**Background**

We are a service company that disinfects much-touched surfaces in offices, clinics and public buildings. Our crews treat tables and wall-mounted fingerprint readers by hand, room after room. We build our own field equipment and now need a mobile robot for this work: a driven base with a touch screen and a robot arm that holds a UV-C lamp over the surface. We will build 20 a year and repair them ourselves.

**Goals**

- Treat table tops 750 mm high, with the lamp's centre reaching at least 250 mm ahead of the machine on its centreline, and readers on walls up to 1,300 mm high.
- Cover a patch at least 140 mm square at a time.
- Carry 3 kg at the arm's end besides the lamp unit.
- Drive at 0.8 m/s or more on level floors.
- Run for 4 h on one charge at an average of 350 W. Our chargers suit 51.2 V batteries.
- Recharge at a parking station without being plugged in by hand.

**Constraints**

- With the arm folded: at most 750 mm wide, 900 mm long and 1,650 mm high. At most 135 kg.
- Turn round on the spot in a lift car 1.1 m wide.
- Dry indoor rooms with hard floors. It must keep driving through dips 10 mm deep.
- It must not tip over in any working pose, on an emergency stop or on a loss of power.
- The lamp may light and the arm may unfold only while nobody is in the work area, including a person lying on the floor.
- An emergency stop must be within reach from either side, and must put the lamp out at once.
- Our other tools fit an ISO 9409-1-50-4-M6 flange: four M6 on a 50 mm circle, a 31.5 mm recess and a 6 mm dowel.
- The wearing parts of an arm joint must be replaceable in our workshop with hand tools.

---

### What reach and weight ask for

The lamp unit is 205 mm long below the flange, and the flange lies 120 mm beyond the wrist. Over a 750 mm table, with 20 mm of air, the wrist stands at 1,095 mm. Links of 395 and 355 mm give 750 mm from shoulder to wrist.

The worst arm load is full stretch with the tool pointing outward. From estimated link masses, J2 needs 9.81 × (7.3×0.20 + 2.9×0.40 + 3.1×0.67 + 2.4×0.77 + 2.3×0.91 + 3×1.01) = 114 Nm. The last two terms are the flange with the lamp unit, and the 3 kg payload 140 mm beyond the flange.

### Where the arm stands and which wheels drive

| Choice | Option | Result |
|---|---|---|
| Arm | **On a frame, foot at 848 mm** | Shoulder at 993 mm; lamp centre reaches 282 mm ahead |
| | Same place, foot at 366 mm | Must rise 584 mm to the wrist; only 10 mm ahead |
| | Foot at 366 mm, 290 mm further forward | Reaches, but costs 74 of about 100 Nm of static righting moment |
| Driven axle | **Near the middle** | Turns in a circle of about 0.98 m |
| | Near the rear, 300 mm behind centre | Front corners sweep 1.44 m; no turn in the lift |
| Driven wheels | **Sprung, between four casters** | Follow a 10 mm dip |
| | Rigid | Hang clear over the dip and lose drive |

The chassis is an 8 mm plate. Four 40 mm posts carry the arm's 15 mm deck, so the cabinet shell carries no arm load.

### Keeping grip without lifting the casters

Each motor and wheel hangs on a 12 mm swing arm, 157 mm from pivot to axle. Its ±5° gives 13.7 mm of travel. The spring has 4 mm wire, a 30 mm mean diameter and six active coils, so about 15.8 N/mm. Fitted 15 mm short, it gives 237 N. The lever ratio of 0.65 makes that 154 N at the wheel, and the hanging weight adds about 50 N. In a 10 mm dip about 138 N remains.

Two wheels at 205 N and a friction of 0.5 pull 205 N. Accelerating 125 kg at 1 m/s² takes 125 N, plus about 25 N of rolling drag. That is 6.0 Nm per wheel against 10 Nm rated. At 720°/s, a 160 mm wheel gives 1.0 m/s.

### Six joints from three cartridges

Each joint is a hollow cartridge with a frameless motor, strain-wave reducer, brake and two encoders. The reducer's crossed roller bearing carries the link. Rated torque is at most what the motor's power gives at 3,000 rpm, through the gear at 70%, and stays below the gear's average limit.

| Joint | Needs | Rated / peak | Brake at output |
|---|---|---|---|
| J1 | 17 Nm to stop a 1 m/s tool in 0.5 s | 120 / 217 Nm | 194 Nm |
| J2 | 114 Nm | 120 / 217 Nm | 194 Nm |
| J3 | about 47 Nm | 50 / 113 Nm | 97 Nm |
| J4, J5 | about 12 Nm (7.7 kg at 0.16 m) | 20 / 70 Nm | 40 Nm |
| J6 | about 1.5 Nm (3 kg, 50 mm off axis) | 20 / 70 Nm | 40 Nm |

J2 and J3 have little to spare, so stretched poses run slowly. At J1 to J5, two dowels carry the torque from reducer to hub and two more from hub to link. At J2's peak the first pair, 62 mm apart, take 217 / 0.062 = 3.5 kN each, and the second, 93 mm apart, 2.3 kN.

### Stopping without tipping

At full forward stretch the static margin is about 100 Nm, after taking off the drive springs' lift. Stopping a 1 m/s tool there in 0.5 s uses about 21 Nm of it, the outward pull of the swing included. Braking the base at 1 m/s², with the arm folded, takes 125 × 0.6 = 75 Nm. With the arm upright, a stop from 150°/s in 0.5 s puts 5.2 × (8.5 + 11.7×0.99) = 104 Nm on the base, against about 215 Nm. The motors therefore ramp down before the brakes close. A power cut allows no ramp.

### Pieces and how they are made

At 20 machines a year no hard tooling pays, so shapes suit laser cutting, turning, simple forms and sand patterns.

| Pieces | Material | Process and what it asks |
|---|---|---|
| Chassis, shelf, deck, cabinet floor, swing arms, lugs, bumper brackets, tool cage | 6061-T6 | Laser-cut flat, then jig-drilled |
| Posts, rails | 6063-T6, 40 mm section | Sawn; M8 in the end bores |
| Pivot blocks, risers | 6061-T6 | Sawn bar; block ends milled to set end float |
| Link housings | A356 | Sand-cast round one core; 4.5 mm walls, bored seats |
| Foot, hubs, sleeves, motor plates, cable tubes | 6061-T6 | Turned, then drilled |
| Rotor shafts | 42CrMo4 | Turned, bearing seats ground |
| Pivot shafts, clevis pins | C45 | Turned, zinc plated |
| Cabinet shell, bumper | ABS, 3 mm | Vacuum-formed; needs draft |
| Door, right cover; front and rear skirts | ABS, 3 and 4 mm | Laser-cut, bent warm |
| Side skirts, bezel, sills, tool hood | PETG | Filament-printed |
| Joint caps | PA12 | Powder-printed, 2.5 mm walls |
| Bent brackets, guards | S235, 5052-H32, 304 | Laser-cut, bent |
| Light ring | Acrylic | Turned |

Motors, reducers, brakes, encoders, bearings, dampers, wheels, casters, scanners, screen and controllers are bought.

### Seeing people and switching the lamp

A 31 mm gap between skirts and cabinet lets a laser scanner look ahead. The posts block its rear view, so a second looks back. A third, under the chassis, sweeps ahead 50 mm above the floor for someone lying there. The arm may unfold only into that forward sector.

The lamp is fed through two relays in series, each on its own safety output. A stop puts it out at once, while the arm ramps down.

### Cables through and round the arm

Power and bus run from board to board through bores of 19 mm (J1 to J3) and 12 mm (J4 to J6). The lamp's 6 mm lead and the camera's 3.5 mm cable would not fit beside the 7 mm harness in a 12 mm bore. They run outside in a spiral wrap, with a loop in the cabinet that pays out as J1 turns.

### Assembly and repair

1. Build up the chassis: swing arms, casters, battery, scanners and rear shelf.
2. Add posts, lower rails, cabinet floor and electrics, then upper rails and deck.
3. Lower the cabinet over the frame; fit the switches, then door and right cover over them, then skirts and bumper.
4. Build the arm from the foot up, plug in its harness, close the caps and fit the tool.

The rear skirts slide off to the rear, and the front ones to the front once the bumper is off. In a joint, screws hold reducer, brake, encoders and cable tube. Motor halves are bonded, and bearings are pressed or bonded. Each size of motor is therefore stocked as a complete unit: sleeve, stator, rotor shaft with its bearings, and motor plate. Two screws hold it to its reducer; on the shelf, two short ones in the same holes keep it together.

### Check against the brief

- **Table reach:** met, 282 mm at full stretch. **Wall readers:** met; at 1,300 mm the wrist is 307 mm above the shoulder.
- **Patch:** met, 160 mm square inside the rim. The UV-C dose and time per patch are to be tested.
- **Payload 3 kg:** not shown yet. Estimated masses put J2 at 95% and J3 at 94% of rated torque; so thin a margin needs the links' true masses, and is to be tested.
- **Speed:** met, 1.0 m/s.
- **4 h at 350 W:** met until the battery has aged to 80% capacity; 0.8 × 51.2 V × 36 Ah = 1,475 Wh against 1,400 Wh. With 30 Ah, ageing would use up the 9% to spare when new; lasting that long takes at least 1,400 / (0.8 × 51.2) = 34.2 Ah.
- **Charging:** two rear contact plates are provided; docking is to be tested.
- **Size:** met; 676 mm wide, about 785 mm long with the tool cable and trailing casters, about 1,490 mm high.
- **Mass:** open. The estimate is 125 kg, of which the battery is 18 kg. The 10 kg left must also take the changes named below, so the pieces have to be added up again with them, and the first machine weighed.
- **Turning:** met, about 0.98 m.
- **Dips:** the drive wheels keep contact, with 13.7 mm of travel. Missed where a sharp 10 mm edge lies across both front casters: climbing out takes about 370 N, and the wheels pull 205 N. From a standstill the drive wheels themselves need a friction of √(80² − 70²) / 70 = 0.55 to climb such an edge, above the 0.5 taken, so they must be larger too. Sloping edges are to be tested. Larger casters and drive wheels, under a chassis raised to take them, and stronger drive springs are needed, sized together, as spring lift eats into the tipping margin.
- **Tipping:** met by calculation for ramped stops. On a power cut the casters at one end may lift by an estimated 5 mm; to be tested. With casters 573 mm apart, a weight of 1,226 N and its centre taken 0.6 m up, tipping over takes 573 × 100 / (1,226 × 0.6) = 78 mm even at full stretch.
- **People in the work area:** provided for by three scanners; to be tested. The bumper has no contact switch, so ahead the scanners alone stop the wheels. Missed behind: none sees someone lying there as the machine backs onto its charger. A rear contact strip, low enough to meet a hand before the casters do and clear of the charging station, must stop the wheels. Its reach has to be worked out with the larger casters, whose swing it must clear, and its give with the stopping distance.
- **Emergency stop:** met. The lamp goes out at once, and each side has a button 742 mm above the floor; one on the right alone would be out of reach from the left. The two are wired in series. The left one sits on a bracket on the frame and looks out through the door, which is too soft to carry it.
- **Tool flange:** met, with four M6 on a 50 mm circle, a 31.5 mm recess and a 6 mm dowel.
- **Joint repair:** met. Reducer, brake and encoders come off with their screws. Motor bearings alone would need a press, so the motor is changed as a complete unit. A cable tube's bearing is changed with the screwed plate or heat sink that it is bonded into.

Other trade-offs: the cabinet's right cover keeps hands off the live parts, but its openings for switches and air suit dry rooms only. Its eight air slots have 7,570 mm², over five times the area of the holes under the fans; how warm the cabinet gets is to be tested. The screen's centre is just 617 mm above the floor. Software alone limits the joints' travel.

The model that follows doesn't have the rear contact strip, raised chassis, larger casters and drive wheels, and stronger drive springs yet. It can't be released until they are in.

design.py (build123d, millimetres) builds the pieces and their assembly, and ends with product, the parts list, where each made piece names the folder of its shop programs. Its other words: bodies: what moves as one, the first standing still; joins: how the copies of a body hold; joints: a tree, each at 0 in the pose drawn; stops: copies that meet at the end of a range; loops: pins that close a linkage; couples: gears, screws, belts and cables; rolls: how it runs on the floor; springs: their two ends; cables: drawn only; order: each copy with the way it comes from, and how far; show: about six seconds of the product at work; along: threaded on before the wire is fixed; yearly: how many are made in a year; spec: the ratings, loads, sizes and flows of such a product; drives: what moves each axis; tools: tool points with their payload. Part 1 of 5:

FILE: design.py
"""Mobile disinfection manipulator: a two-wheel base, a cabinet with a touch screen, a six-axis arm and a hooded UV-C tool."""

import functools
import math
from types import SimpleNamespace as Sizes

from build123d import *


# ---------------------------------------------------------------- standard sizes
PITCH = {2.5: 0.45, 3: 0.5, 4: 0.7, 5: 0.8, 6: 1.0, 8: 1.25}
CLEAR = {2.5: 2.9, 3: 3.4, 4: 4.5, 5: 5.5, 6: 6.6, 8: 9.0}
CAP_HEAD = {3: (5.5, 2.5), 4: (7, 3), 5: (8.5, 4), 6: (10, 5), 8: (13, 6)}  # ISO 4762: head, key
BUTTON_HEAD = {3: (5.7, 1.65, 2), 4: (7.6, 2.2, 2.5), 5: (9.5, 2.75, 3), 6: (10.5, 3.3, 4)}  # ISO 7380: head, height, key
SUNK_HEAD = {3: (6.72, 2), 4: (8.96, 2.5), 5: (11.2, 3), 6: (13.44, 4), 8: (17.92, 5)}  # ISO 10642: head, key
COUNTERSINK = {3: 6.8, 4: 9.0, 5: 11.3, 6: 13.5, 8: 18.0}
SET_KEY = {2.5: 1.3, 3: 1.5}  # ISO 4026
PILOT = 2.4  # for a thread-forming screw of 3 in plastics
LEAD = 0.5  # lead-in chamfer
SLIP, CLOSE = 0.04, 0.02  # come off every spigot and shaft that slides into its seat, and off those that centre a gear or a bearing
HUB_SLIP = 0.12  # comes off a hub in its link, so that the two dowels place it
UP = (Align.CENTER, Align.CENTER, Align.MIN)

# ---------------------------------------------------------------- arm
ARM_Y, ARM_Z, ARM_YAW, ARM_ROLL = 90, 848, 4.5, 2
SHOULDER_Z, UPPER_ARM, FOREARM, FLANGE_OUT = 145, 395, 355, 120
FOOT_HIGH = 54
JOINT_GAP = 1  # between a housing's mouth and the next link
CAST_WALL, CAP_WALL, CAP_SEAM, BAR_PROUD = 4.5, 2.5, 0.6, 2
HUB_DEEP, NECK_SCREW_IN = 17, 9  # a hub's spigot in the next link, and its radial screws from the seam
NECK_RING, NECK_DOWELS, DOWEL_LONG = 6, (70, 290), 12  # the ring that a hub seats on, and the dowels that clock it and carry its torque
RIM_DEEP, CAP_SCREW_DOWN, CAP_SCREW_SEAT, NECK_SCREW_SEAT = 12, 6.5, 3.5, 6
CAP_SCREW_ANGLES = (50, 105, -105, -50)


def joint_size(**sizes):
    """A joint cartridge. z runs from the housing's mouth inward: reducer, motor plate, sleeve, brake, encoders, the tube's bearing, board."""
    s = Sizes(**sizes)
    s.flange_z = s.face_z + 10
    s.plate_z = s.face_z + s.gear_long
    s.sleeve_z = s.plate_z + 5
    s.seat_z = s.sleeve_z + s.flange_thick
    s.stator_z = s.sleeve_z + BEARING_WIDE + 1
    s.wall_z = s.stator_z + s.stator_long + 3
    s.brake_z = s.wall_z + 10
    s.rear_z = s.brake_z + s.brake_long
    s.head_z = s.rear_z + HEAD_STANDOFF
    s.steady_z = s.head_z + HEAD_THICK
    s.posts_z = s.steady_z + (SINK_THICK if s.board is LARGE_BOARD else STEADY_THICK)
    s.board_z = s.posts_z + s.board.standoff
    s.cam_z = s.flange_z + 2
    s.cam_end = s.cam_z + s.cam_wide + CAM_HUB_LONG
    s.tube_z, s.recess_d = s.face_z + 2.2, s.tube_d + 2 * TUBE_RIM
    s.end_d, s.nose_d = s.shaft_d - 1, s.shaft_d - 2
    s.flat_r = s.end_d / 2 - SHAFT_FLAT
    s.bearing = (s.shaft_d, s.bearing_d, BEARING_WIDE)
    s.seat_d = s.shaft_d + 0.01  # k5 under the bearings
    s.lead_r = s.stator_d / 2 - 5
    s.neck_dowel_r, s.neck_way_r = (s.hub_d - s.dowel) / 2 - 1.5, s.hub_d / 2 - s.dowel - 3
    return s


BEARING_WIDE, HEAD_STANDOFF, HEAD_THICK, BOARD_STANDOFF = 7, 10, 2, 8
TUBE_BEARING, STEADY_THICK, STEADY_BOSS = (25, 32, 4), 2, 37  # 6705, and the plate that holds it
GEAR_SPIGOT = 2  # of the motor plate in the reducer
TUBE_FLANGE, TUBE_RIM, TUBE_SCREW_IN, TUBE_SCREWS = 2.5, 14, 4.5, (105, 225, 345)  # the cable tube's flange in the reducer's output
SHAFT_FLAT, CAM_HUB_LONG, HUB_POCKET = 0.4, 6, 12
MOTOR_RING_D, OUTPUT_RING_D, OUTPUT_RING_HUB = 46, 37, 29
STACK_R, BRAKE_BOLTS, STACK_POSTS = 28.5, (30, 150, 270), (0, 120, 240)
# The driver boards of J1 and J2, and of the other joints; the flat lets the leads by. One set of plugs takes the bundle from the cable tube and one
# the bundle from the link: an XT30 for each branch of the motor bus, and the control plug last
LARGE_BOARD = Sizes(piece="Large driver board", d=90, flat=33, hole=16, post_r=39, standoff=6, head_turn=120, brake_plug=(-27, -25.5), thermistor_plug=(-27.5, -23.5),
                    tube_plugs=[(27, -24), (27, -12), (27, 12), (16, -14)], link_plugs=[(27, 0), (27, 24), (15, 12)])
SMALL_BOARD = Sizes(piece="Driver board", d=64, flat=27, hole=12, post_r=STACK_R, standoff=BOARD_STANDOFF, head_turn=0, brake_plug=(-21.5, -13.5), thermistor_plug=(-20, -17.3),
                    tube_plugs=[(12.5, -7), (20.5, -7.5)], link_plugs=[(19.5, 6), (13, 7)])
BOARD_THICK, BUSH_FLAT, BUSH_LIP = 1.6, 0.6, 1.5  # a flat in the board's hole keeps the bundle's bush from turning
MOTOR_PLUG_IN, MOTOR_LEAD_PITCH, ENCODER_PLUG, TOOL_PLUG = 4.5, 3.5, (-21.5, 14), (16.5, 17.3)  # the motor's terminal stands at the board's flat, and the encoder's plug turns with its head
SINK_THICK, SINK_WALL, SINK_SPIGOT, SINK_SLIP, SINK_LAND, SINK_SCREW_IN = 5, 3, 8, 0.14, (35, 1), 3.5  # the cup that leads a large board's heat into the motor sleeve, through paste on the spigot
GAP_PAD, BRIDGES_X = (12, 40, 6), -20  # under a large board's transistors
BUNDLES, CLAMP_OFF, CLAMP_WIDE, CLAMP_WALL, CLAMP_TURN = {1: 10, 2: 9, 3: 7, 4: 7, 5: 7, 6: 5}, 13, 8, 1.5, 12  # the sleeved bundle in each joint's tube, and its clamp over a board
SIX, FOUR = (45, 90, 135, 225, 270, 315), (0, 90, 180, 270)
# The three cartridges
LARGE = joint_size(name="large", gear=25, ratio=120, gear_d=110, bolt_r=51, bolt=4, output_d=90, output_r=36, output_bolt=5, face_z=4, gear_long=37, cam_wide=9, flange_thick=5, board=LARGE_BOARD,
                   sleeve_d=92, stator_d=85, stator_long=28, rotor_d=52, shaft_d=30, shaft_bore=24, bearing_d=42, tube_d=22, tube_bore=19, brake_d=84, brake_long=18,
                   disc_d=48, hub_d=108, dowel=6, nose_seal=35, neck_screw=5, neck_angles=SIX, rated=120, peak=217, speed=150, watts=450, holds=1.6, grams=(1310, 480, 130, 380))
MEDIUM = joint_size(name="medium", gear=20, ratio=120, gear_d=90, bolt_r=42, bolt=3, output_d=74, output_r=30, output_bolt=4, face_z=3, gear_long=31, cam_wide=8, flange_thick=5, board=SMALL_BOARD,
                    sleeve_d=76, stator_d=70, stator_long=22, rotor_d=44, shaft_d=30, shaft_bore=24, bearing_d=42, tube_d=22, tube_bore=19, brake_d=74, brake_long=15,
                    disc_d=48, hub_d=92, dowel=4, nose_seal=35, neck_screw=4, neck_angles=SIX, rated=50, peak=113, speed=150, watts=220, holds=0.8, grams=(810, 250, 70, 260))
SMALL = joint_size(name="small", gear=17, ratio=100, gear_d=80, bolt_r=37, bolt=3, output_d=66, output_r=26, output_bolt=4, face_z=3, gear_long=28, cam_wide=6.5, flange_thick=4, board=SMALL_BOARD,
                   sleeve_d=66, stator_d=60, stator_long=18, rotor_d=36, shaft_d=20, shaft_bore=16, bearing_d=32, tube_d=14, tube_bore=12, brake_d=64, brake_long=14,
                   disc_d=40, hub_d=78, dowel=4, nose_seal=26, neck_screw=4, neck_angles=FOUR, rated=20, peak=70, speed=180, watts=100, holds=0.4, grams=(570, 160, 45, 170))
CORE_BOLTS = (105, 285)  # of the twelve holes in a reducer's flange: these hold the cartridge together, and their tips clock it in its housing
HOUSING_BOLTS = tuple(a for a in range(15, 360, 30) if a not in CORE_BOLTS)
OUTPUT_BOLTS, OUTPUT_DOWELS = (15, 75, 135, 195, 255, 315), (45, 165)  # a hub fits one way only
FOOT_R, FOOT_BOLT_R, FOOT_BOLTS, FOOT_DOWELS, FOOT_FLANGE = 82, 73, (45, 135, 225, 315), (0, 180), 12
SOCKET_Y, SOCKET_Z, SOCKET_SCREWS = 66, 24, 17  # the flat for the arm's plug
ARM_LEAD_D = 12  # from the controller to that plug: the motor bus's six cores round the control lead, in a jacket
FLANGE_D, LIGHT_RING, FLANGE_RING_END, FLANGE_LID_END, FLANGE_LID_R = 88, (-JOINT_GAP, -9), -43, -49, 39.5
ISO_BOSS, ISO_RECESS, ISO_R, ISO_BOLTS = 63, 31.5, 25, (45, 135, 225, 315)  # ISO 9409-1-50-4-M6

# A barrel holds one cartridge. Its outline (r, z) runs from the mouth over the cap; the link leaves toward -x. The cap's seam crosses the axis at
# seam_z and rises toward the link by slant; rim: its register (x of the centre, radius); bar: the raised bar over the cap (width, and half length and top of its flat crest).
BARRELS = {
    1: Sizes(size=LARGE, outline=[(64.5, 0), (66, 40), (66.5, 85), (63, 130), (51, 163), (29, 180), (0, 184)], seam_z=127, slant=28, rim=(5, 57.5), bar=(30, 33, 189)),
    2: Sizes(size=LARGE, outline=[(63, 0), (65, 40), (65.5, 85), (63, 128), (51, 159), (29, 175), (0, 179)], seam_z=127, slant=14, rim=(1.5, 57), bar=(30,)),
    3: Sizes(size=MEDIUM, outline=[(55, 0), (56.5, 35), (57, 70), (54.5, 107), (44, 132), (24, 145), (0, 148)], seam_z=106, slant=14, rim=(1.5, 49.5), bar=(26,)),
    4: Sizes(size=SMALL, outline=[(47, 0), (49, 35), (54, 80), (56.5, 128), (54.5, 176), (45, 214), (25, 232), (0, 236)], seam_z=168, slant=27, rim=(4, 48), bar=(26, 31, 243)),
    5: Sizes(size=SMALL, outline=[(49.5, 0), (51.5, 35), (52, 70), (48, 103), (38, 127), (21, 140), (0, 143)], seam_z=82, slant=16, rim=(1, 45.5), bar=(23,)),
    6: Sizes(size=SMALL, outline=[(44.5, 0), (46.5, 20), (49.5, 50), (49.5, 85), (46, 118), (37, 141), (20, 153), (0, 156)], seam_z=97, slant=25, rim=(1.5, 43.5), bar=(23, 28, 165)),
}
# Where each mouth lies from the point at which its axis crosses a neighbouring one
J2_MOUTH, J3_MOUTH, J4_MOUTH, J5_MOUTH, J6_MOUTH = 83, 63, 120, 76, 62
FLANGE_FACE = J6_MOUTH - FLANGE_OUT
J1_MOUTH = SHOULDER_Z - FOOT_HIGH - JOINT_GAP
# Necks: (distance from the barrel's axis, half width, below, above), from the face inward
SHOULDER_NECK = [(J2_MOUTH - JOINT_GAP, 63, 63, 63), (62, 62.5, 64, 60), (35, 60, 64, 53), (5, 52, 58, 42)]
ELBOW_NECK = [(J3_MOUTH - JOINT_GAP, 55, 55, 55), (45, 54.5, 58, 53), (25, 52.5, 60, 48), (4, 45, 54, 38)]
WRIST_NECK = [(J5_MOUTH - JOINT_GAP, 49.5, 49.5, 49.5), (56, 48.5, 50, 47), (30, 46.5, 48, 42), (4, 40, 42, 33)]
# Upper arm, from J2 up: (z, outer x, inner x, half depth)
UPPER_ROWS = [(10, -205, -89, 58), (60, -204, -89, 55), (110, -191, -88, 50), (180, -176, -85, 45), (250, -169, -78, 44), (315, -169, -69, 47), (355, -169, -68, 49), (390, -163, -70, 49)]
STRAP_ROWS, STRAP_WIDE, WRAP_D = {"Lower": (110, (-84, -46)), "Upper": (190, (-52, 4))}, 22, 19  # the straps on it: z, and where each holds the tool's cable
WRAP_PITCH, WRAP_GAP, WRAP_WALL = 13, 4, 2  # the turns of that cable's spiral wrap
# Forearm, from J4's seam to J5's barrel: (x, y, heading, half width, half height)
FOREARM_ROWS = [(0, FOREARM - J4_MOUTH - JOINT_GAP, 0, 47, 47), (-2, 208, 9, 46.5, 46.5), (-24, 174, 33, 43, 44), (-68, 136, 44, 39, 43), (-106, 96, 30, 37, 44), (-121, 52, 8, 38, 46), (-120, 8, 0, 35, 45)]
SEAT_RING = 9  # the ring inside a barrel that its cartridge is bolted to

# ---------------------------------------------------------------- tool (z = 0 on the flange, the hood below)
CAGE_X, CAGE_Y, CAGE_HIGH, CAGE_PLATE, CAGE_SIDE = 52, 48, 140, 6, 4  # half sizes, height, plates
COLLAR_TOP, COLLAR_END, HOOD_END, HOOD_HALF, HOOD_WALL = -103, -143, -205, 83, 3
HOOD_PLAY, HOOD_SLIT = 0.4, 1  # round the cage; slits at the collar's corners let its sides spring in under their screws
HOOD_SCREWS_Z, LAMP_SCREWS, CAGE_TOP_SCREWS = (-112, -128), 26, (-30, 0, 30)

# ---------------------------------------------------------------- base
CHASSIS_TOP, CHASSIS_THICK, CHASSIS_X, CHASSIS_FRONT, CHASSIS_REAR, CHASSIS_ROUND = 120, 8, 338, -322, 385, 85
WHEEL_Y, WHEEL_D, WHEEL_WIDE, WHEEL_X, WHEEL_CENTRE_D = 36, 160, 40, 310, 112
SWING_X, SWING_THICK, SWING_TRAVEL, STRUT_STROKE = 256, 12, 5, (-9, 8.7)
STRUT_FOOT, STRUT_EYE = (-192, 138), (-45, 208)  # y, z
PIVOT, PIVOT_D, PIVOT_BUSH, PIVOT_BLOCK = (-120, 60), 16, (18, 17, 24, 1), (63, 40, 70)  # low, so that driving hardly jacks the base up; a bush's outside and length, and its flange
PIVOT_SEAT, PIVOT_FLOAT = (22, SWING_THICK + 1), 0.3  # the shaft's seat stands proud of the arm, so only machined faces set the end float
PIN_D, LUG_THICK, LUG_HALF, LUG_SCREWS, FORK_PLAY = 10, 10, 18, 10, 1.4  # the play in each fork and under each clip takes the scatter of rolled plate
MOTOR_D, MOTOR_LONG, MOTOR_PILOT, MOTOR_BOLT_R, AXLE_D = 86, 102, 50, 35, 20
SPRING_D, SPRING_WIRE, SPRING_COILS, SPRING_FITTED, SPRING_FREE, SPRING_SEAT = 34, 4, 6, 58, 73, 42  # 200 N on each drive wheel: the castors keep two thirds of the weight
GUARD_X, GUARD_HALF, GUARD_TOP, GUARD_FOOT = (278, 338), 90, 230, 18
CASTER_X, CASTER_YS, CASTER_D, CASTER_TRAIL, CASTER_BOLTS = 272, (-248, 325), 75, 28, 28  # the rear pair stands far back, against the arm's stop
SHELF_TOP, SHELF_THICK, SHELF_FRONT = 190, 5, 197
RISER_LONG, RISER_THICK, RISER_SCREWS, RISERS = 130, 12, 45, [(-272, 203), (272, 203), (-140, 374), (140, 374)]
POST, POST_X, POST_YS, DECK_THICK = 40, 160, (-130, 190), 15
SIDE_RAILS_Z, CROSS_RAILS_Z = (170, 798), (377, 758)
BATTERY, BATTERY_Y, STRAP_X, PAD, PAD_FITTED = (260, 376, 180), 40, 80, (30, 30, 5), 3.5
SCANNER_Y, SCANNER_Z, STAND_Y = -275, 296, -222
REAR_SCANNER_Y, REAR_STAND_X = 292, 53  # the frame hides the rear from the front scanner
FLOOR_SCANNER, FLOOR_SCANNER_Y, CHASSIS_WAY = (102, 96, 44, 80), -186, (135, -186)  # it hangs under the chassis and looks out under the bumper: its base, and its whole height
DEPTH_CAMERA, DEPTH_CAMERA_AT, DEPTH_CAMERA_TURN, CAMERA_GAP = (90, 25, 25), (84, -339, 181), 25, 3.5
CAMERA_BACK = CAMERA_GAP - 0.5 + DEPTH_CAMERA[1]  # the gap lies between a camera and the bumper
SKIRT_TOP, SKIRT_WALL, SKIRT_SEAM, SKIRT_REAR, SKIRT_JOINT = 366, 4, 250, 352, 10
SKIRT_PEG, SKIRT_PEG_D, SKIRT_SCREWS = (225, 320), 10, (240, 375)
SKIRT_SIDE = [(190, 362), (256, 362), (283, 292), (283, 280)]  # a side skirt's outer line: x, z
BUMPER_LINE, BUMPER_BACK, BUMPER_WALL = [(-352, 250), (-371, 172), (-343, 73)], -314, 3  # its face from the side, and its rim
BUMPER_X, BUMPER_STRAIGHT, BUMPER_SWEEP, BUMPER_ROUND, BUMPER_DRAFT, BUMPER_BRACKET_X = 302, 236, 130, 4.5, 3, 228
SCOOP, SCOOP_FLOOR = (120, 90, 64, 40), (50, 15)  # the dish round a depth camera: middle, half width, reach below and above; half sizes of its floor
BUMPER_SEAM = (124, 1.5, 0.5)  # along its face: z, width, depth
BUMPER_HOLE_D, BUMPER_HOLE = 5, (231, 91)  # at each lower corner, for the outer side cover: x, z; its sunk tab lies flush in the formed face
RIB_ZS, RIB_FORK, RIB_GAP = (98, 236), (60, 8.6), 0.3  # the rib behind its middle; length and width of its fork, and the room to the chassis's edge
CHARGER = (110, 24, 56)
BRACKET_THICK = 3  # the bent brackets in the cabinet's sides and under the depth cameras

# ---------------------------------------------------------------- cabinet
FLOOR_TOP, FLOOR_THICK, CABINET_TOP = 405, 8, 856
CABINET_X, CABINET_Y, CABINET_BULGE = 257, 320, 7  # half sizes at the foot, and the crown of each side
FRONT_LEAN, REAR_LEAN, SIDE_LEAN = 12, 8, 5.5
FRONT_ROUND, REAR_ROUND, EDGE_ROUND, SHELL_WALL, SHELL_GAP = 85, 70, 10, 3, 0.6
WINDOW_FRONT, WINDOW_MARGIN, WINDOW_SILL = 58, 30, 20
DOOR_SCREWS, INSERT = [(27, -282), (385, -194), (365, 246), (27, 294)], (4, 3)  # round each window: up the slope, y; an insert's hole and length
DOOR_MARGIN, DOOR_FRONT, DOOR_LOW, DOOR_THICK = 14, 10, 6, 3
TOP_SEAM = (1, 0.5)  # across the top at the leads' hole: width, depth
# On the front, measured up the slope from the foot
SCREEN_UP, SCREEN_OPEN, BEZEL, BEZEL_DEEP = 217, (322, 198), (346, 232), 8
CAMERA_UP, CAMERA_D, GRILLE_X, GRILLE_D, GRILLE_PITCH, GRILLE_SLOT = 52, 60, 107, 60, 9, 3
EYE_UP, EYE_D, RANGER_UP, RANGER_OPEN = 352, 15, 398, (36, 16)
FOOT_HOLE, LEAD_HOLE, LEAD_HOLE_Y = 170, 30, -150
SILL_HALF, SILL_HIGH, SILL_X, SILL_SCREWS = 160, 16, 236, 140
PANEL_X, PANEL_SWITCHES = 220, {"stop": (30, 742), "reset": (148, 700), "key": (150, 750)}  # y, z
CONTACT_BLOCK, BLOCKS_DEEP = (30, 40), {"stop": 46, "reset": 46, "key": 66}  # behind the panel's face; they pass in front of the rear post
MAIN_SWITCH, MAIN_SWITCH_SCREWS, SWITCH_BODY_SCREWS = (238, 200, 495), 24, [(0, -18), (0, 18)]  # two screws of its own hold its body to its stand
SWITCH_WAYS = [(*PANEL_SWITCHES["stop"], 86), (*PANEL_SWITCHES["reset"], 44), (*PANEL_SWITCHES["key"], 36), (*MAIN_SWITCH[1:], 80)]  # y, z and diameter of the right cover's openings; the left door has the first
AIR_SLOT, AIR_SLOTS = (120, 8), [(240 + 16 * k, -90) for k in range(8)]  # in the right cover: size; up the slope, y
ROUTER, ROUTER_AT = (28, 170, 190), (186, -30, 590)
DIN_RAILS, RESISTOR_AT = {"Mounting rail": (0, 262, 330), "Relay rail": (-30, 198, 120)}, (64, 198)  # x, y and length of each rail
BASE_BOARD, BASE_BOARD_AT = (90, 64), (-170, -225)
BASE_BOARD_PLUGS = [(-26, 25), (-4, 25), (18, 25), (38, 0), (-14, -25), (10, -25)]  # supply, two wheel drivers, computer, two speakers


# ================================================================ helpers
def sin(degrees):
    return math.sin(math.radians(degrees))


def cos(degrees):
    return math.cos(math.radians(degrees))


def tan(degrees):
    return math.tan(math.radians(degrees))


def ring(radius, angles):
    return [(radius * cos(a), radius * sin(a)) for a in angles]


def grid(xs, ys):
    return [(x, y) for x in xs for y in ys]


def both(value):
    return (-value, value)


def facing(at, way):
    """The place at a point whose z looks the given way."""
    return Plane(origin=at, z_dir=way).location


def turned(points, mode=Mode.ADD):
    """Revolves a section (r, z) about z."""
    revolve(Plane.XZ * Face(Wire.make_polygon([(r, z, 0) for r, z in points])), Axis.Z, mode=mode)


def rod(d, z0, z1, places=((0, 0),), mode=Mode.ADD):
    with Locations(*[(x, y, min(z0, z1)) for x, y in places]):
        Cylinder(d / 2, abs(z1 - z0), align=UP, mode=mode)


def bore(d, z0, z1, places=((0, 0),)):
    rod(d, z0, z1, places, Mode.SUBTRACT)


def block(xs, ys, zs, mode=Mode.ADD):
    with Locations((sum(xs) / 2, sum(ys) / 2, sum(zs) / 2)):
        Box(abs(xs[1] - xs[0]), abs(ys[1] - ys[0]), abs(zs[1] - zs[0]), mode=mode)


def hole(at, along, d, depth, tap=0, sink=0, fine=0):
    """A drilled hole, from a point along a direction; tap: the depth of its thread; sink: its countersink's diameter; fine: its pitch, if that is not coarse."""
    return Sizes(at=Vector(at), along=Vector(along).normalized(), d=d, depth=depth, tap=tap, sink=sink, fine=fine)


def tapped(at, along, d, deep):
    """A blind thread, drilled three pitches deeper."""
    return hole(at, along, d, deep + 3 * PITCH[d], deep)


def tapped_through(at, along, d, thick):
    return hole(at, along, d, thick, thick)


def sunk(at, along, d, thick):
    """A hole for a countersunk screw whose head ends at the point."""
    return hole(at, along, CLEAR[d], thick, sink=COUNTERSINK[d])


def moved(place, holes):
    return [hole((place * Pos(h.at)).position, (Location((0, 0, 0), place.orientation) * Pos(h.along)).position, h.d, h.depth, h.tap, h.sink, h.fine) for h in holes]


def drill(holes):
    """Cuts the holes; a thread stands at its major diameter, with the core drill's end below it."""
    cutters = []
    for h in holes:
        r = (h.d - PITCH[h.d]) / 2 if h.tap and h.tap < h.depth else h.d / 2
        steps = [(h.d / 2, h.tap), (r, h.tap)] if r < h.d / 2 else []
        mouth = [(0, -1), (h.sink / 2, -1), (h.sink / 2, 0), (h.d / 2, (h.sink - h.d) / 2)] if h.sink else [(0, 0), (h.d / 2, 0)]
        section = [*mouth, *steps, (r, h.depth), (0, h.depth + r * tan(31))]
        cutters.append(facing(h.at, h.along) * Solid.revolve(Face(Wire.make_polygon([(x, 0, z) for x, z in section])), 360, Axis.Z))
    for d in sorted({h.d for h in holes}):
        add([c for c, h in zip(cutters, holes) if h.d == d], mode=Mode.SUBTRACT)


def section(outside, inside):
    """A turned piece's section from its outer and inner lines, both with z rising."""
    return outside + inside[::-1]


def bent(line, thick, radius):
    """The side view, in the YZ plane, of a sheet bent along a centre line (y, z) with that inner radius."""
    with BuildSketch() as view:
        with BuildLine():
            FilletPolyline(*line, radius=radius + thick / 2)
        trace(line_width=thick)
    return Plane.YZ * view.sketch


# ================================================================ standard parts
GRIP_OFF, GRIP_UP = 16, 6.5


def key_socket(key, z, deep):
    extrude(Plane.XY.offset(z) * Face(Wire.make_polygon(ring(key / 2 / cos(30), range(0, 360, 60)))), amount=deep, dir=(0, 0, -1), mode=Mode.SUBTRACT)


def shank(d, long):
    return [(0, -long), (0.39 * d, -long), (d / 2, 0.11 * d - long)]


def make_cap_screw(d, long):
    head, key = CAP_HEAD[d]
    with BuildPart() as screw:
        turned([*shank(d, long), (d / 2, 0), (head / 2, 0), (head / 2, 0.9 * d), (head / 2 - 0.1 * d, d), (0, d)])
        key_socket(key, d, 0.55 * d)
    return screw.part


def make_button_screw(d, long):
    head, high, key = BUTTON_HEAD[d]
    with BuildPart() as screw:
        turned([*shank(d, long), (d / 2, 0), (head / 2, 0), (head / 2, 0.15 * high), (0.45 * head, 0.4 * high), (0.36 * head, 0.75 * high), (0.24 * head, high), (0, high)])
        key_socket(key, high, 0.6 * high)
    return screw.part


def make_sunk_screw(d, long):
    head, key = SUNK_HEAD[d]
    with BuildPart() as screw:
        turned([*shank(d, long), (d / 2, (d - head) / 2), (head / 2, 0), (0, 0)])
        key_socket(key, 0, 0.4 * d)
    return screw.part


def make_set_screw(d, long):
    with BuildPart() as screw:
        turned([*shank(d, long), (d / 2, 0), (0, 0)])
        key_socket(SET_KEY[d], 0, 0.4 * long)
    return screw.part


def make_stud(d, long):
    with BuildPart() as stud:
        turned([(0, 0), (d / 2, 0), (d / 2, long - 0.12 * d), (0.38 * d, long), (0, long)])
    return stud.part


def make_lock_nut():
    """ISO 7040, M5."""
    with BuildPart() as nut:
        with BuildSketch():
            RegularPolygon(4, 6, major_radius=False)
        extrude(amount=4.7)
        turned([(0, 4.7), (3.75, 4.7), (3.2, 6.2), (0, 6.2)])
        bore(5, 0, 6.2)
    return nut.part


def make_dowel(d, long):
    with BuildPart() as dowel:
        Cylinder(d / 2, long, align=UP)
        chamfer(dowel.edges().filter_by(GeomType.CIRCLE), d / 10)
    return dowel.part


def make_ring(bore_d, outer_d, z0, z1):
    with BuildPart() as part:
        rod(outer_d, z0, z1)
        bore(bore_d, z0, z1)
    return part.part


def make_grommet(hole_d, plate, wall):
    """Round the edge of a hole in a plate that lies from z = 0 up."""
    r, lip = hole_d / 2, hole_d / 2 + wall
    with BuildPart() as grommet:
        turned([(r - wall, -1.5), (lip, -1.5), (lip, 0), (r, 0), (r, plate), (lip, plate), (lip, plate + 1.5), (r - wall, plate + 1.5)])
    return grommet.part


def make_gland():
    """M12, with its thread below z = 0."""
    with BuildPart() as gland:
        turned([(3, -8), (6, -8), (6, 5.5), (8.4, 5.5), (8.4, 16), (6, 22), (3, 22)])
        with BuildSketch():
            RegularPolygon(7.5, 6, major_radius=False)
            Circle(3, mode=Mode.SUBTRACT)
        extrude(amount=3.5)
    return gland.part


def grip_up(d):
    """From a loop clamp's foot to the middle of its cable."""
    return max(GRIP_UP, d / 2 + 2)


def make_cord_grip(d):
    """A loop clamp for a cable that runs along y; its screw stands at the origin."""
    with BuildPart() as grip:
        block((-GRIP_OFF, 8), both(6), (0, 2))
        with Locations((-GRIP_OFF, 0, grip_up(d))):
            Cylinder(grip_up(d), 12, rotation=(90, 0, 0))
            Cylinder(d / 2 - 0.2, 12, rotation=(90, 0, 0), mode=Mode.SUBTRACT)
        bore(CLEAR[6], 0, 2)
    return grip.part


STUDS = {HEAD_STANDOFF: (6, 6.5), BOARD_STANDOFF: (8, 6.5), LARGE_BOARD.standoff: (6, 5)}  # by a standoff's length: its stud and its hole


def make_standoff(long):
    """Hexagon 5.5, with an M3 stud below and an M3 hole above."""
    with BuildPart() as standoff:
        with BuildSketch():
            RegularPolygon(2.75, 6, major_radius=False, rotation=30)
        extrude(amount=long)
        rod(3, -STUDS[long][0], 0)
        bore(3, long - STUDS[long][1], long)
    return standoff.part


def make_slot_nut():
    """For an 8 mm slot; z = 0 lies under the slot's lips."""
    with BuildPart() as nut:
        block(both(10), both(7), (0, -4.5))
        block(both(10), both(3.9), (0, 2))
        bore(6, -4.5, 2)
    return nut.part


def make_clip():
    """DIN 6799, groove 8."""
    with BuildPart() as clip:
        with BuildSketch():
            Circle(8)
            Circle(4, mode=Mode.SUBTRACT)
            Polygon((0, -3.3), (2.3, -3.3), (9, -4.2), (9, 4.2), (2.3, 3.3), (0, 3.3), align=None, mode=Mode.SUBTRACT)
        extrude(amount=1)
    return clip.part


# ================================================================ arm: castings and caps
def barrel_line(barrel, wall=0.0):
    """A barrel's outline, or the line one wall inside it."""
    points = [Vector(r, 0, z) for r, z in barrel.outline]
    line = Edge.make_spline(points, [(points[1] - points[0]).normalized(), Vector(-1, 0, 0)])
    if wall:
        inner = [line @ (k / 12) + Vector(-(line % (k / 12)).Z, 0, (line % (k / 12)).X) * wall for k in range(1, 12)]
        line = Edge.make_spline([points[0] - Vector(wall, 0, 0), *inner, points[-1] - Vector(0, 0, wall)], [line % 0, line % 1])
    return line


def barrel_body(barrel, wall=0.0):
    line = barrel_line(barrel, wall)
    section = Face(Wire([line, Edge.make_line(line @ 1, (0, 0, 0)), Edge.make_line((0, 0, 0), line @ 0)]))
    return Solid.revolve(section, 360, Axis.Z)


def rim_place(barrel):
    """The middle of a cap's seam; z looks out of the housing."""
    x = barrel.rim[0]
    return Pos(x, 0, barrel.seam_z - x * tan(barrel.slant)) * Rot(0, barrel.slant, 0)


def beyond_rim(barrel, lift=0.0):
    return rim_place(barrel) * Solid.make_cylinder(barrel.rim[1] + 22, 120, Plane.XY.offset(lift))


def oval(plane, half_x, below, above):
    """A smooth closed section: half_x to each side, and its own reach below and above."""
    points = [(half_x * cos(a), (above - below) / 2 + (above + below) / 2 * sin(a), 0) for a in range(-90, 270, 15)]
    return plane * Wire([Edge.make_spline(points, periodic=True, parameters=list(range(len(points) + 1)))])


def neck_body(rows, mouth, wall=0.0):
    return Solid.make_loft([oval(Plane((-out, 0, mouth), (0, 1, 0), (1, 0, 0)), half - wall, below - wall, above - wall) for out, half, below, above in rows])


def upper_body(wall=0.0):
    return Solid.make_loft([oval(Plane(((x0 + x1) / 2, 0, z), (0, -1, 0), (0, 0, 1)), half - wall, (x1 - x0) / 2 - wall, (x1 - x0) / 2 - wall) for z, x0, x1, half in UPPER_ROWS])


def forearm_body(wall=0.0):
    return Solid.make_loft([oval(Plane((x, y, 0), (0, 0, 1), (-sin(turn), -cos(turn), 0)), high - wall, half - wall, half - wall) for x, y, turn, half, high in FOREARM_ROWS])


def along_x(x, z, link):
    """The place of a barrel whose axis runs toward -x from a mouth at x, with its link leaving the given way."""
    return Plane((x, 0, z), -Vector(link), (-1, 0, 0)).location


# Each casting: its barrels with their places, the body between them, and the place of its neck (z looks into the neck) with the hub that it takes
CASTINGS = {
    "shoulder": Sizes(barrels={1: Location()}, body=functools.partial(neck_body, SHOULDER_NECK, J1_MOUTH), blend=14, pull="Y", hub=LARGE, neck_r=SHOULDER_NECK[0][1], neck_deep=50,
                      neck=Plane((-SHOULDER_NECK[0][0], 0, J1_MOUTH), (0, 0, 1), (1, 0, 0)).location),
    "upper arm": Sizes(barrels={2: along_x(-J2_MOUTH, 0, (0, 0, 1)), 3: along_x(-J3_MOUTH, UPPER_ARM, (0, 0, -1))}, body=upper_body, blend=14, pull="Y", neck=None),
    "elbow": Sizes(barrels={4: Location()}, body=functools.partial(neck_body, ELBOW_NECK, J4_MOUTH), blend=9, pull="Y", hub=MEDIUM, neck_r=ELBOW_NECK[0][1], neck_deep=40,
                   neck=Plane((-ELBOW_NECK[0][0], 0, J4_MOUTH), (0, 0, 1), (1, 0, 0)).location),
    "forearm": Sizes(barrels={5: along_x(-J5_MOUTH, 0, (0, 1, 0))}, body=forearm_body, blend=14, pull="Z", hub=SMALL, neck_r=FOREARM_ROWS[0][3], neck_deep=HUB_DEEP + NECK_RING + 1,
                     neck=Plane((0, FOREARM_ROWS[0][1], 0), (1, 0, 0), (0, -1, 0)).location),
    "wrist": Sizes(barrels={6: Location()}, body=functools.partial(neck_body, WRIST_NECK, J6_MOUTH), blend=9, pull="Y", hub=SMALL, neck_r=WRIST_NECK[0][1], neck_deep=50,
                   neck=Plane((-WRIST_NECK[0][0], 0, J6_MOUTH), (0, 0, 1), (1, 0, 0)).location),
}


@functools.cache
def casting_skin(name):
    """A link's outside, cut off at its caps' seams."""
    link = CASTINGS[name]
    with BuildPart() as skin:
        add(link.body())
        for number, place in link.barrels.items():
            add(place * barrel_body(BARRELS[number]))
        on_body = skin.faces().filter_by(GeomType.BSPLINE).edges()
        fillet([e for e in skin.faces().filter_by(GeomType.REVOLUTION).edges() if e in on_body], link.blend)
        for number, place in link.barrels.items():
            add(place * beyond_rim(BARRELS[number]), mode=Mode.SUBTRACT)
    return skin.part


def cylinder(r, z0, z1):
    return Solid.make_cylinder(r, z1 - z0, Plane.XY.offset(z0))


@functools.cache
def casting_room(name, stock=0.0):
    """What the core and the boring take out of a link; stock is left on the seats."""
    link = CASTINGS[name]
    with BuildPart() as room:
        add(link.body(CAST_WALL))
        if link.neck:
            add(link.neck * cylinder(90, -5, HUB_DEEP + NECK_RING), mode=Mode.SUBTRACT)
            between_dowels = Box(link.hub.hub_d, 2 * link.hub.neck_way_r * sin(NECK_DOWELS[0]), link.neck_deep, align=UP, mode=Mode.PRIVATE)
            add(link.neck * (cylinder(link.hub.hub_d / 2 - 4.5, 0, link.neck_deep) & between_dowels))
        for number, place in link.barrels.items():
            barrel, size = BARRELS[number], BARRELS[number].size
            ring_z = size.seat_z + SEAT_RING
            add(place * barrel_body(barrel, CAST_WALL))
            add(place * beyond_rim(barrel, -RIM_DEEP), mode=Mode.SUBTRACT)
            add(place * cylinder(max(r for r, _ in barrel.outline) - 2, -1, ring_z), mode=Mode.SUBTRACT)
            add(place * cylinder(size.sleeve_d / 2 + 1 - stock, 0, ring_z + 2))
            add(place * cylinder(size.gear_d / 2 - stock, 0, size.seat_z - stock))
            add(place * rim_place(barrel) * cylinder(barrel.rim[1] - stock, -RIM_DEEP, 0))
        if link.neck:
            add(link.neck * cylinder(link.hub.hub_d / 2 - stock, 0, HUB_DEEP - stock))
    return room.part


def cap_screw_places(barrel):
    """Each on its seat, with z looking out."""
    return [rim_place(barrel) * Rot(0, 0, a) * Pos(barrel.rim[1] + CAP_SCREW_SEAT, 0, -CAP_SCREW_DOWN) * Rot(0, 90, 0) for a in CAP_SCREW_ANGLES]


def neck_screw_places(size):
    """In a neck's own frame: each on its seat, with z looking out."""
    return [Rot(0, 0, a) * Pos(size.hub_d / 2 + NECK_SCREW_SEAT, 0, NECK_SCREW_IN) * Rot(0, 90, 0) for a in size.neck_angles]


def sunk_screw_holes(place, d, above, below):
    """A recess down to the top of a countersunk screw's head, and the screw's own hole."""
    return moved(place, [hole((0, 0, above), (0, 0, -1), COUNTERSINK[d], above), sunk((0, 0, 0), (0, 0, -1), d, below)])


def neck_holes(neck, size):
    dowels = [hole((x, y, HUB_DEEP), (0, 0, 1), size.dowel, NECK_RING + 0.5) for x, y in ring(size.neck_dowel_r, NECK_DOWELS)]
    return moved(neck, dowels) + [h for seat in neck_screw_places(size) for h in sunk_screw_holes(neck * seat, size.neck_screw, 8, 8)]


def casting_holes(name):
    link, holes = CASTINGS[name], []
    for number, place in link.barrels.items():
        size = BARRELS[number].size
        holes += moved(place, [tapped_through((x, y, size.seat_z), (0, 0, 1), size.bolt, SEAT_RING + 0.5) for x, y in ring(size.bolt_r, HOUSING_BOLTS)])
        holes += moved(place, [hole((x, y, size.seat_z), (0, 0, 1), size.bolt + 0.3, 6) for x, y in ring(size.bolt_r, CORE_BOLTS)])
        for seat in cap_screw_places(BARRELS[number]):
            holes += sunk_screw_holes(place * seat, 3, 9, 5)
    return holes + (neck_holes(link.neck, link.hub) if link.neck else [])


def lead_in(r):
    """The chamfer at the mouth of a bore that starts at z = 0."""
    return Solid.make_cone(r + LEAD, r - LEAD, 2 * LEAD)


def make_casting(name):
    link = CASTINGS[name]
    with BuildPart() as casting:
        add(casting_skin(name))
        add(casting_room(name), mode=Mode.SUBTRACT)
        for number, place in link.barrels.items():
            add(place * lead_in(BARRELS[number].size.gear_d / 2), mode=Mode.SUBTRACT)
        if link.neck:
            add(link.neck * lead_in(link.hub.hub_d / 2), mode=Mode.SUBTRACT)
        drill(casting_holes(name))
    return casting.part


def cap_holes(number):
    return [h for seat in cap_screw_places(BARRELS[number]) for h in moved(seat, [hole((0, 0, -CAP_SCREW_SEAT), (0, 0, -1), PILOT, 7.5)])]


def make_cap(number):
    barrel = BARRELS[number]
    rim, top, (wide, *crest) = barrel.rim[1], barrel.outline[-1][1], barrel.bar
    with BuildPart() as bar:
        with BuildSketch(Plane.YZ):
            with Locations((0, top)):
                RectangleRounded(wide, 2 * (top - barrel.seam_z - (-2 if crest else 8)), wide / 3)
        extrude(amount=80, both=True)
        add(barrel_body(barrel, -BAR_PROUD), mode=Mode.INTERSECT)
        add(beyond_rim(barrel, 8), mode=Mode.INTERSECT)
    with BuildPart() as seat:
        add(rim_place(barrel) * cylinder(rim + 2, 0, 3.5))
        add(rim_place(barrel) * (cylinder(rim + 20, CAP_SEAM + 0.4, 3.5) & rim_place(barrel).inverse() * barrel_body(barrel, 1)))
        add(rim_place(barrel) * cylinder(rim - 1.5, -1, 5), mode=Mode.SUBTRACT)
        add(rim_place(barrel) * Rot(0, 0, -CLAMP_TURN) * Pos(-rim / 4, 0) * cylinder(3 * rim / 4 + 0.5, -1, 5), mode=Mode.SUBTRACT)  # room for the bundle
        with BuildSketch(Plane(rim_place(barrel)).offset(3)):
            for a in CAP_SCREW_ANGLES:
                Rectangle(rim, 12, align=(Align.MIN, Align.CENTER), rotation=a)
            Circle(rim - 0.15, mode=Mode.INTERSECT)
            Circle(rim - 6.3, mode=Mode.SUBTRACT)
        extrude(amount=-(RIM_DEEP + 2))
    with BuildPart() as cap:
        add(barrel_body(barrel))
        add(bar.part)
        if crest:
            with BuildPart(mode=Mode.PRIVATE) as ridge:
                with BuildSketch(Plane.XZ):
                    with Locations((0, crest[1])):
                        Trapezoid(2 * crest[0] + 16, 32, 76, align=(Align.CENTER, Align.MAX))
                extrude(amount=wide / 2 + 1.5, both=True)
                fillet(ridge.edges().filter_by(lambda e: e.center().Z > crest[1] - 20), 4)
            add(ridge.part)
        add(barrel_body(barrel, CAP_WALL), mode=Mode.SUBTRACT)
        add(beyond_rim(barrel, CAP_SEAM), mode=Mode.INTERSECT)
        add(seat.part)
        drill(cap_holes(number))
    return cap.part


# ================================================================ arm: the cartridges, all
FLANGE_ROOM = 0.15  # round the flanges of sleeve and motor plate: the housing centres the reducer, and the reducer the motor


def sleeve_lines(s):
    flange, shoulder = s.gear_d / 2 - FLANGE_ROOM, s.stator_z + s.stator_long
    rear, step = s.sleeve_d / 2, []
    if s is LARGE:  # the spigot for the driver's sink
        rear = (s.sleeve_d - SINK_SLIP) / 2 - SINK_WALL
        step = [(r, s.brake_z - SINK_SPIGOT) for r in (s.sleeve_d / 2, rear)]
    outside = [(flange, s.sleeve_z), (flange, s.seat_z - LEAD), (flange - LEAD, s.seat_z), (s.sleeve_d / 2, s.seat_z), *step, (rear, s.brake_z - 1), (rear - 1, s.brake_z),
               (s.bearing_d / 2 + 3, s.brake_z), (s.bearing_d / 2 + 3, s.brake_z + 1.5)]
    inside = [(s.stator_d / 2 + LEAD, s.sleeve_z), (s.stator_d / 2, s.sleeve_z + LEAD), (s.stator_d / 2, shoulder), (s.stator_d / 2 - 2, shoulder), (s.stator_d / 2 - 2, s.wall_z),
              (s.bearing_d / 2 + LEAD, s.wall_z), (s.bearing_d / 2, s.wall_z + LEAD), (s.bearing_d / 2, s.wall_z + BEARING_WIDE + 1.5), (s.shaft_d / 2 + 3, s.wall_z + BEARING_WIDE + 1.5), (s.shaft_d / 2 + 3, s.brake_z + 1.5)]
    return outside, inside


def sleeve_holes(s):
    return [*(hole((x, y, s.sleeve_z), (0, 0, 1), CLEAR[s.bolt], s.flange_thick + 0.5) for x, y in ring(s.bolt_r, HOUSING_BOLTS)),
            *(tapped_through((x, y, s.sleeve_z), (0, 0, 1), s.bolt, s.flange_thick) for x, y in ring(s.bolt_r, CORE_BOLTS)),
            *(tapped((x, y, s.brake_z), (0, 0, -1), 3, 6.5) for x, y in ring(STACK_R, BRAKE_BOLTS)),
            *(tapped((x, y, s.brake_z - SINK_SCREW_IN), (-x, -y, 0), 3, 6.5) for x, y in ring(s.sleeve_d / 2 - SINK_WALL, STACK_POSTS) if s is LARGE),
            hole((-s.lead_r, 0, s.brake_z), (0, 0, -1), 5.5, 10.5)]


def make_sleeve(s):
    with BuildPart() as sleeve:
        turned(section(*sleeve_lines(s)))
        drill(sleeve_holes(s))
    return sleeve.part


def motor_plate_lines(s):
    flange, pilot, boss, end = s.gear_d / 2 - FLANGE_ROOM, (s.stator_d - CLOSE) / 2, s.bearing_d / 2 + 4, s.sleeve_z + BEARING_WIDE
    spigot, front = (s.output_d - CLOSE) / 2, s.plate_z - GEAR_SPIGOT
    outside = [(spigot - LEAD, front), (spigot, front + LEAD), (spigot, s.plate_z), (flange, s.plate_z), (flange, s.sleeve_z), (pilot, s.sleeve_z), (pilot, s.sleeve_z + 2), (pilot - LEAD, s.sleeve_z + 2.5),
               (boss, s.sleeve_z + 2.5), (boss, end)]
    inside = [(s.shaft_d / 2 + 1, front), (s.shaft_d / 2 + 1, s.plate_z + 1), (s.shaft_d / 2 + 4, s.plate_z + 1), (s.shaft_d / 2 + 4, s.sleeve_z), (s.bearing_d / 2, s.sleeve_z), (s.bearing_d / 2, end - LEAD), (s.bearing_d / 2 + LEAD, end)]
    return outside, inside


def motor_plate_holes(s):
    return [hole((x, y, s.plate_z), (0, 0, 1), CLEAR[s.bolt], 5.5) for x, y in ring(s.bolt_r, HOUSING_BOLTS + CORE_BOLTS)]


def make_motor_plate(s):
    with BuildPart() as plate:
        turned(section(*motor_plate_lines(s)))
        drill(motor_plate_holes(s))
    return plate.part


def shaft_lines(s):
    """From the front: the nose that runs in the reducer's seal, the wave generator's seat, a bearing, the rotor, a bearing, and the end for brake and encoder."""
    nose, cam, end, seat, rotor, collar = s.nose_d / 2, (s.end_d - CLOSE) / 2, (s.end_d - SLIP) / 2, s.seat_d / 2, (s.shaft_d + 2 - SLIP) / 2, s.shaft_d / 2 + 1.8
    tip, front, back, bearing = s.flange_z - 2.5, s.cam_z, s.rear_z + 6, s.sleeve_z + BEARING_WIDE
    outside = [(nose - 0.3, tip), (nose, tip + 1), (nose, front - 0.5), (cam, front), (cam, s.cam_end), (seat, s.cam_end + 1), (seat, bearing), (collar, bearing), (collar, s.stator_z + 3), (rotor, s.stator_z + 3),
               (rotor, s.wall_z), (seat, s.wall_z), (seat, s.brake_z - 1), (end, s.brake_z), (end, back - 0.3), (end - 0.3, back)]
    return outside, [(s.shaft_bore / 2, tip), (s.shaft_bore / 2, back)]


def shaft_flats(s):
    """From and to, along the shaft: the wave generator's, and that of the brake disc and encoder ring."""
    return [(s.cam_z - 1, s.cam_end), (s.brake_z + 1, s.rear_z + 7)]


def make_rotor_shaft(s):
    with BuildPart() as shaft:
        turned(section(*shaft_lines(s)))
        for span in shaft_flats(s):
            block(both(10), (s.flat_r, s.end_d), span, Mode.SUBTRACT)
    return shaft.part


def flatted_bore(s, z0, z1):
    with BuildPart(mode=Mode.PRIVATE) as room:
        rod(s.end_d, z0, z1)
        block(both(10), (s.flat_r + 0.03, s.end_d), (z0, z1), Mode.SUBTRACT)
    add(room.part, mode=Mode.SUBTRACT)


def set_screws(s):
    """By the hub that each holds: its size, and the place of its head. Three bear on the rotor shaft's flats, and the last, with 0.1 N m, on the cable tube."""
    rows = {"wave generator": (3, 4, s.flat_r, s.cam_end - CAM_HUB_LONG / 2), "brake disc": (3, 3, s.flat_r, s.rear_z - 2.5), "motor ring": (2.5, 3, s.flat_r, s.rear_z + 3.5),
            "output ring": (2.5, 3, (s.tube_d - CLOSE) / 2, s.head_z + 0.4)}
    return {hub: Sizes(d=d, long=long, place=facing((0, tip + long, z), (0, 1, 0))) for hub, (d, long, tip, z) in rows.items()}


def set_screw_hole(s, hub, play=0):
    screw = set_screws(s)[hub]
    add(screw.place * cylinder(screw.d / 2 + play, -screw.long - 1, s.gear_d / 2), mode=Mode.SUBTRACT)


def hub_lines(s):
    front, r, floor = -JOINT_GAP - HUB_DEEP, (s.hub_d - HUB_SLIP) / 2, HUB_POCKET - JOINT_GAP - HUB_DEEP
    pilot, way = (s.recess_d - SLIP) / 2, s.tube_bore / 2
    outside = [(r - 1, front), (r, front + 1), (r, -JOINT_GAP), (s.output_d / 2, -JOINT_GAP), (s.output_d / 2, s.face_z), (pilot, s.face_z), (pilot, s.face_z + 1.5), (pilot - LEAD, s.face_z + 2)]
    return outside, [(s.output_r + 6, front), (s.output_r + 6, floor), (way + 2, floor), (way, floor + 2), (way, s.face_z + 2)]


def output_holes(s):
    """For the screws and dowels on a reducer's output."""
    return [hole((x, y, s.face_z), (0, 0, -1), d, s.face_z + 6.5) for d, angles in ((CLEAR[s.output_bolt], OUTPUT_BOLTS), (s.dowel, OUTPUT_DOWELS)) for x, y in ring(s.output_r, angles)]


def hub_holes(s):
    rim = s.hub_d / 2 - s.output_r - 6
    return [*output_holes(s), *(hole((x, y, -JOINT_GAP - HUB_DEEP), (0, 0, 1), s.dowel, DOWEL_LONG / 2 + 1) for x, y in ring(s.neck_dowel_r, NECK_DOWELS)),
            *(tapped_through((s.hub_d / 2 * cos(a), s.hub_d / 2 * sin(a), -JOINT_GAP - NECK_SCREW_IN), (-cos(a), -sin(a), 0), s.neck_screw, rim + 0.3) for a in s.neck_angles)]


def make_hub(s):
    with BuildPart() as hub:
        turned(section(*hub_lines(s)))
        drill(hub_holes(s))
    return hub.part


def tube_end(s):
    return s.steady_z + 1 + TUBE_BEARING[2]

def tube_lines(s):
    """Its flange is screwed into the reducer's output; the encoder ring sits against the shoulder at its far end."""
    front, flange, body, seat, way = s.tube_z, (s.recess_d - CLOSE) / 2, (s.tube_d + 1 - SLIP) / 2, (s.tube_d - CLOSE) / 2, s.tube_bore / 2
    outside = [(flange, front), (flange, front + TUBE_FLANGE), (body, front + TUBE_FLANGE), (body, s.rear_z + 6.6), (seat, s.rear_z + 6.6), (seat, tube_end(s) - 0.3), (seat - 0.3, tube_end(s))]
    return outside, [(way, front), (way, tube_end(s))]


def tube_screws(s):
    return ring(s.recess_d / 2 - TUBE_SCREW_IN, TUBE_SCREWS)


def tube_holes(s):
    return [sunk((x, y, s.tube_z), (0, 0, 1), 3, TUBE_FLANGE + 0.5) for x, y in tube_screws(s)]


def make_cable_tube(s):
    with BuildPart() as tube:
        turned(section(*tube_lines(s)))
        drill(tube_holes(s))
    return tube.part


def steady_lines():
    _, outer, wide = TUBE_BEARING
    outside = [(SMALL_BOARD.d / 2, 0), (SMALL_BOARD.d / 2, STEADY_THICK), (STEADY_BOSS / 2, STEADY_THICK), (STEADY_BOSS / 2, 1 + wide)]
    return outside, [(outer / 2 - 1, 0), (outer / 2 - 1, 1), (outer / 2, 1), (outer / 2, 1 + wide - LEAD), (outer / 2 + LEAD, 1 + wide)]


STEADY_FLAT = STEADY_BOSS / 2 + 0.5


def steady_holes():
    return [hole((x, y, STEADY_THICK), (0, 0, -1), CLEAR[3], STEADY_THICK + 1) for x, y in ring(STACK_R, STACK_POSTS)]


def make_tube_bearing_plate():
    """Its flat clears the encoder's plug and the motor's leads."""
    with BuildPart() as plate:
        turned(section(*steady_lines()))
        block((-SMALL_BOARD.d, -STEADY_FLAT), both(SMALL_BOARD.d), (0, STEADY_THICK), Mode.SUBTRACT)
        drill(steady_holes())
    return plate.part


def sink_lines():
    s, (_, outer, _), (land, raised) = LARGE, TUBE_BEARING, SINK_LAND
    r, foot, top = s.sleeve_d / 2, s.brake_z - SINK_SPIGOT, s.posts_z + raised
    outside = [(r, foot), (r, s.posts_z - LEAD), (r - LEAD, s.posts_z), (land, s.posts_z), (land, top)]
    inside = [(r - SINK_WALL + LEAD, foot), (r - SINK_WALL, foot + LEAD), (r - SINK_WALL, s.steady_z), (outer / 2 - 1, s.steady_z), (outer / 2 - 1, s.steady_z + 1), (outer / 2, s.steady_z + 1),
              (outer / 2, top - LEAD), (outer / 2 + LEAD, top)]
    return outside, inside


SINK_FLAT_FROM = LARGE.brake_z + 3


def sink_screw_places():
    """Each on its seat, with z looking out."""
    return [facing((x, y, LARGE.brake_z - SINK_SCREW_IN), (x, y, 0)) for x, y in ring(LARGE.sleeve_d / 2, STACK_POSTS)]


def sink_holes():
    """For its own screws, the encoder head's, the board's standoffs, and the encoder's plug."""
    s, raised = LARGE, SINK_LAND[1]
    return [*(h for seat in sink_screw_places() for h in moved(seat, [sunk((0, 0, 0), (0, 0, -1), 3, SINK_WALL + 0.5)])),
            *(tapped_through((x, y, s.posts_z + up), (0, 0, -1), 3, SINK_THICK + up) for r, up in ((STACK_R, raised), (s.board.post_r, 0)) for x, y in ring(r, STACK_POSTS)),
            *moved(Rot(0, 0, s.board.head_turn), [hole((ENCODER_PLUG[0] - 2, ENCODER_PLUG[1], s.posts_z + raised), (0, 0, -1), 13, SINK_THICK + raised + 0.5)])]


def make_driver_sink():
    """At J1 and J2 it carries encoder head, tube bearing and board. Its flat lets the leads of motor and brake out."""
    s = LARGE
    with BuildPart() as sink:
        turned(section(*sink_lines()))
        block((-s.sleeve_d, -s.board.flat), both(s.sleeve_d), (SINK_FLAT_FROM, s.board_z), Mode.SUBTRACT)
        drill(sink_holes())
    return sink.part


def make_gap_pad():
    """Drawn as it sits: squeezed by a sixth between sink and board."""
    with BuildPart() as pad:
        Box(*GAP_PAD[:2], LARGE_BOARD.standoff - SINK_LAND[1], align=UP)
    return pad.part


def flex_r(s):
    return round(s.gear * 1.27, 1)


def make_reducer_ring(s):
    """The outer race of the crossed roller bearing, with the flexspline, and the recess that centres the motor."""
    floor = s.plate_z - GEAR_SPIGOT - 0.2
    with BuildPart() as part:
        turned([(s.output_d / 2 + 0.2, s.flange_z), ((s.gear_d - SLIP) / 2, s.flange_z), ((s.gear_d - SLIP) / 2, s.plate_z), (s.output_d / 2, s.plate_z), (s.output_d / 2, floor), (flex_r(s) - 0.7, floor),
                (flex_r(s) - 0.7, s.flange_z + 2), (flex_r(s), s.flange_z + 2), (flex_r(s), floor - 1.5), (s.output_d / 2 + 0.2, floor - 1.5)])
        bore(CLEAR[s.bolt], s.flange_z, s.plate_z, ring(s.bolt_r, HOUSING_BOLTS + CORE_BOLTS))
    return part.part


def make_reducer_output(s):
    """The inner race, with the circular spline."""
    back, web, way = s.plate_z - GEAR_SPIGOT - 1.9, s.flange_z + 1, s.tube_d / 2 + 0.5
    with BuildPart() as part:
        turned([(way, s.face_z), (s.output_d / 2, s.face_z), (s.output_d / 2, back), (flex_r(s) + 0.2, back), (flex_r(s) + 0.2, web), (way, web)])
        bore(s.recess_d, s.face_z, s.tube_z + TUBE_FLANGE)
        bore(3, s.tube_z, s.tube_z + TUBE_FLANGE + 5, tube_screws(s))
        bore(s.nose_seal, web - 4, web)
        bore(s.output_bolt, s.face_z, s.face_z + 10, ring(s.output_r, OUTPUT_BOLTS))
        bore(s.dowel, s.face_z, s.face_z + DOWEL_LONG / 2 + 1, ring(s.output_r, OUTPUT_DOWELS))
    return part.part


def make_wave_generator(s):
    with BuildPart() as part:
        rod(2 * flex_r(s) - 1.6, s.cam_z, s.cam_z + s.cam_wide)
        rod(s.end_d + 9, s.cam_z, s.cam_end)
        flatted_bore(s, s.cam_z, s.cam_end)
        set_screw_hole(s, "wave generator")
    return part.part


def make_stator(s):
    z0, z1 = s.stator_z, s.stator_z + s.stator_long
    with BuildPart() as stator:
        turned([(s.rotor_d / 2 + 3, z0), (s.stator_d / 2 - 2.5, z0), (s.stator_d / 2 - 2.5, z0 + 3), ((s.stator_d - SLIP) / 2, z0 + 3), ((s.stator_d - SLIP) / 2, z1), (s.stator_d / 2 - 2.5, z1),
                (s.stator_d / 2 - 2.5, z1 + 2), (s.rotor_d / 2 + 3, z1 + 2), (s.rotor_d / 2 + 0.7, z1 - 1), (s.rotor_d / 2 + 0.7, z0 + 3)])
        with PolarLocations(s.rotor_d / 2 + 2, 18, 10), Locations((0, 0, z0)):
            Box(6, 1.2, s.stator_long + 2, align=UP, mode=Mode.SUBTRACT)
    return stator.part


def make_rotor(s):
    return make_ring(s.shaft_d + 2, s.rotor_d, s.stator_z + 3, s.stator_z + s.stator_long - 1)


def make_inner_ring(d, outer, wide):
    """With the row of balls."""
    with BuildPart() as part:
        rod(d + 0.32 * (outer - d), 0, wide)
        rod(d + 0.75 * (outer - d), wide / 4, wide - wide / 4)
        bore(d, 0, wide)
    return part.part


def make_outer_ring(d, outer, wide):
    """With its two shields."""
    with BuildPart() as part:
        rod(outer, 0, wide)
        bore(d + 0.32 * (outer - d) + 0.5, 0, wide)
        bore(d + 0.75 * (outer - d) + 0.06, wide / 4 - 0.03, wide - wide / 4 + 0.03)
    return part.part


def make_shaft_seal(d, outer):
    """Its lip looks toward z = 0."""
    r, case = d / 2, outer / 2 + 0.1
    with BuildPart() as seal:
        turned([(case, 4), (case - 1.7, 4), (r - 0.1, 1.6), (r - 0.1, 1), (r + 0.8, 0.8), (case - 1.3, 2.6), (case - 1.3, 0), (case, 0)])
    return seal.part


def make_wave_spring(s):
    """Drawn 0.2 into the bearing that it presses."""
    waves = [(s.bearing_d * (k / 8 - 0.5), 0.3 - 0.5 * (k % 2) + 0.8 * (1 - k % 2)) for k in range(9)]
    with BuildPart() as spring:
        with BuildSketch(Plane.XZ):
            Polygon(*waves, *[(x, z + 0.4) for x, z in waves[::-1]], align=None)
        extrude(amount=s.bearing_d / 2, both=True)
        add(make_ring(s.bearing_d - 5, s.bearing_d - 0.4, -1, 3), mode=Mode.INTERSECT)
    return spring.part
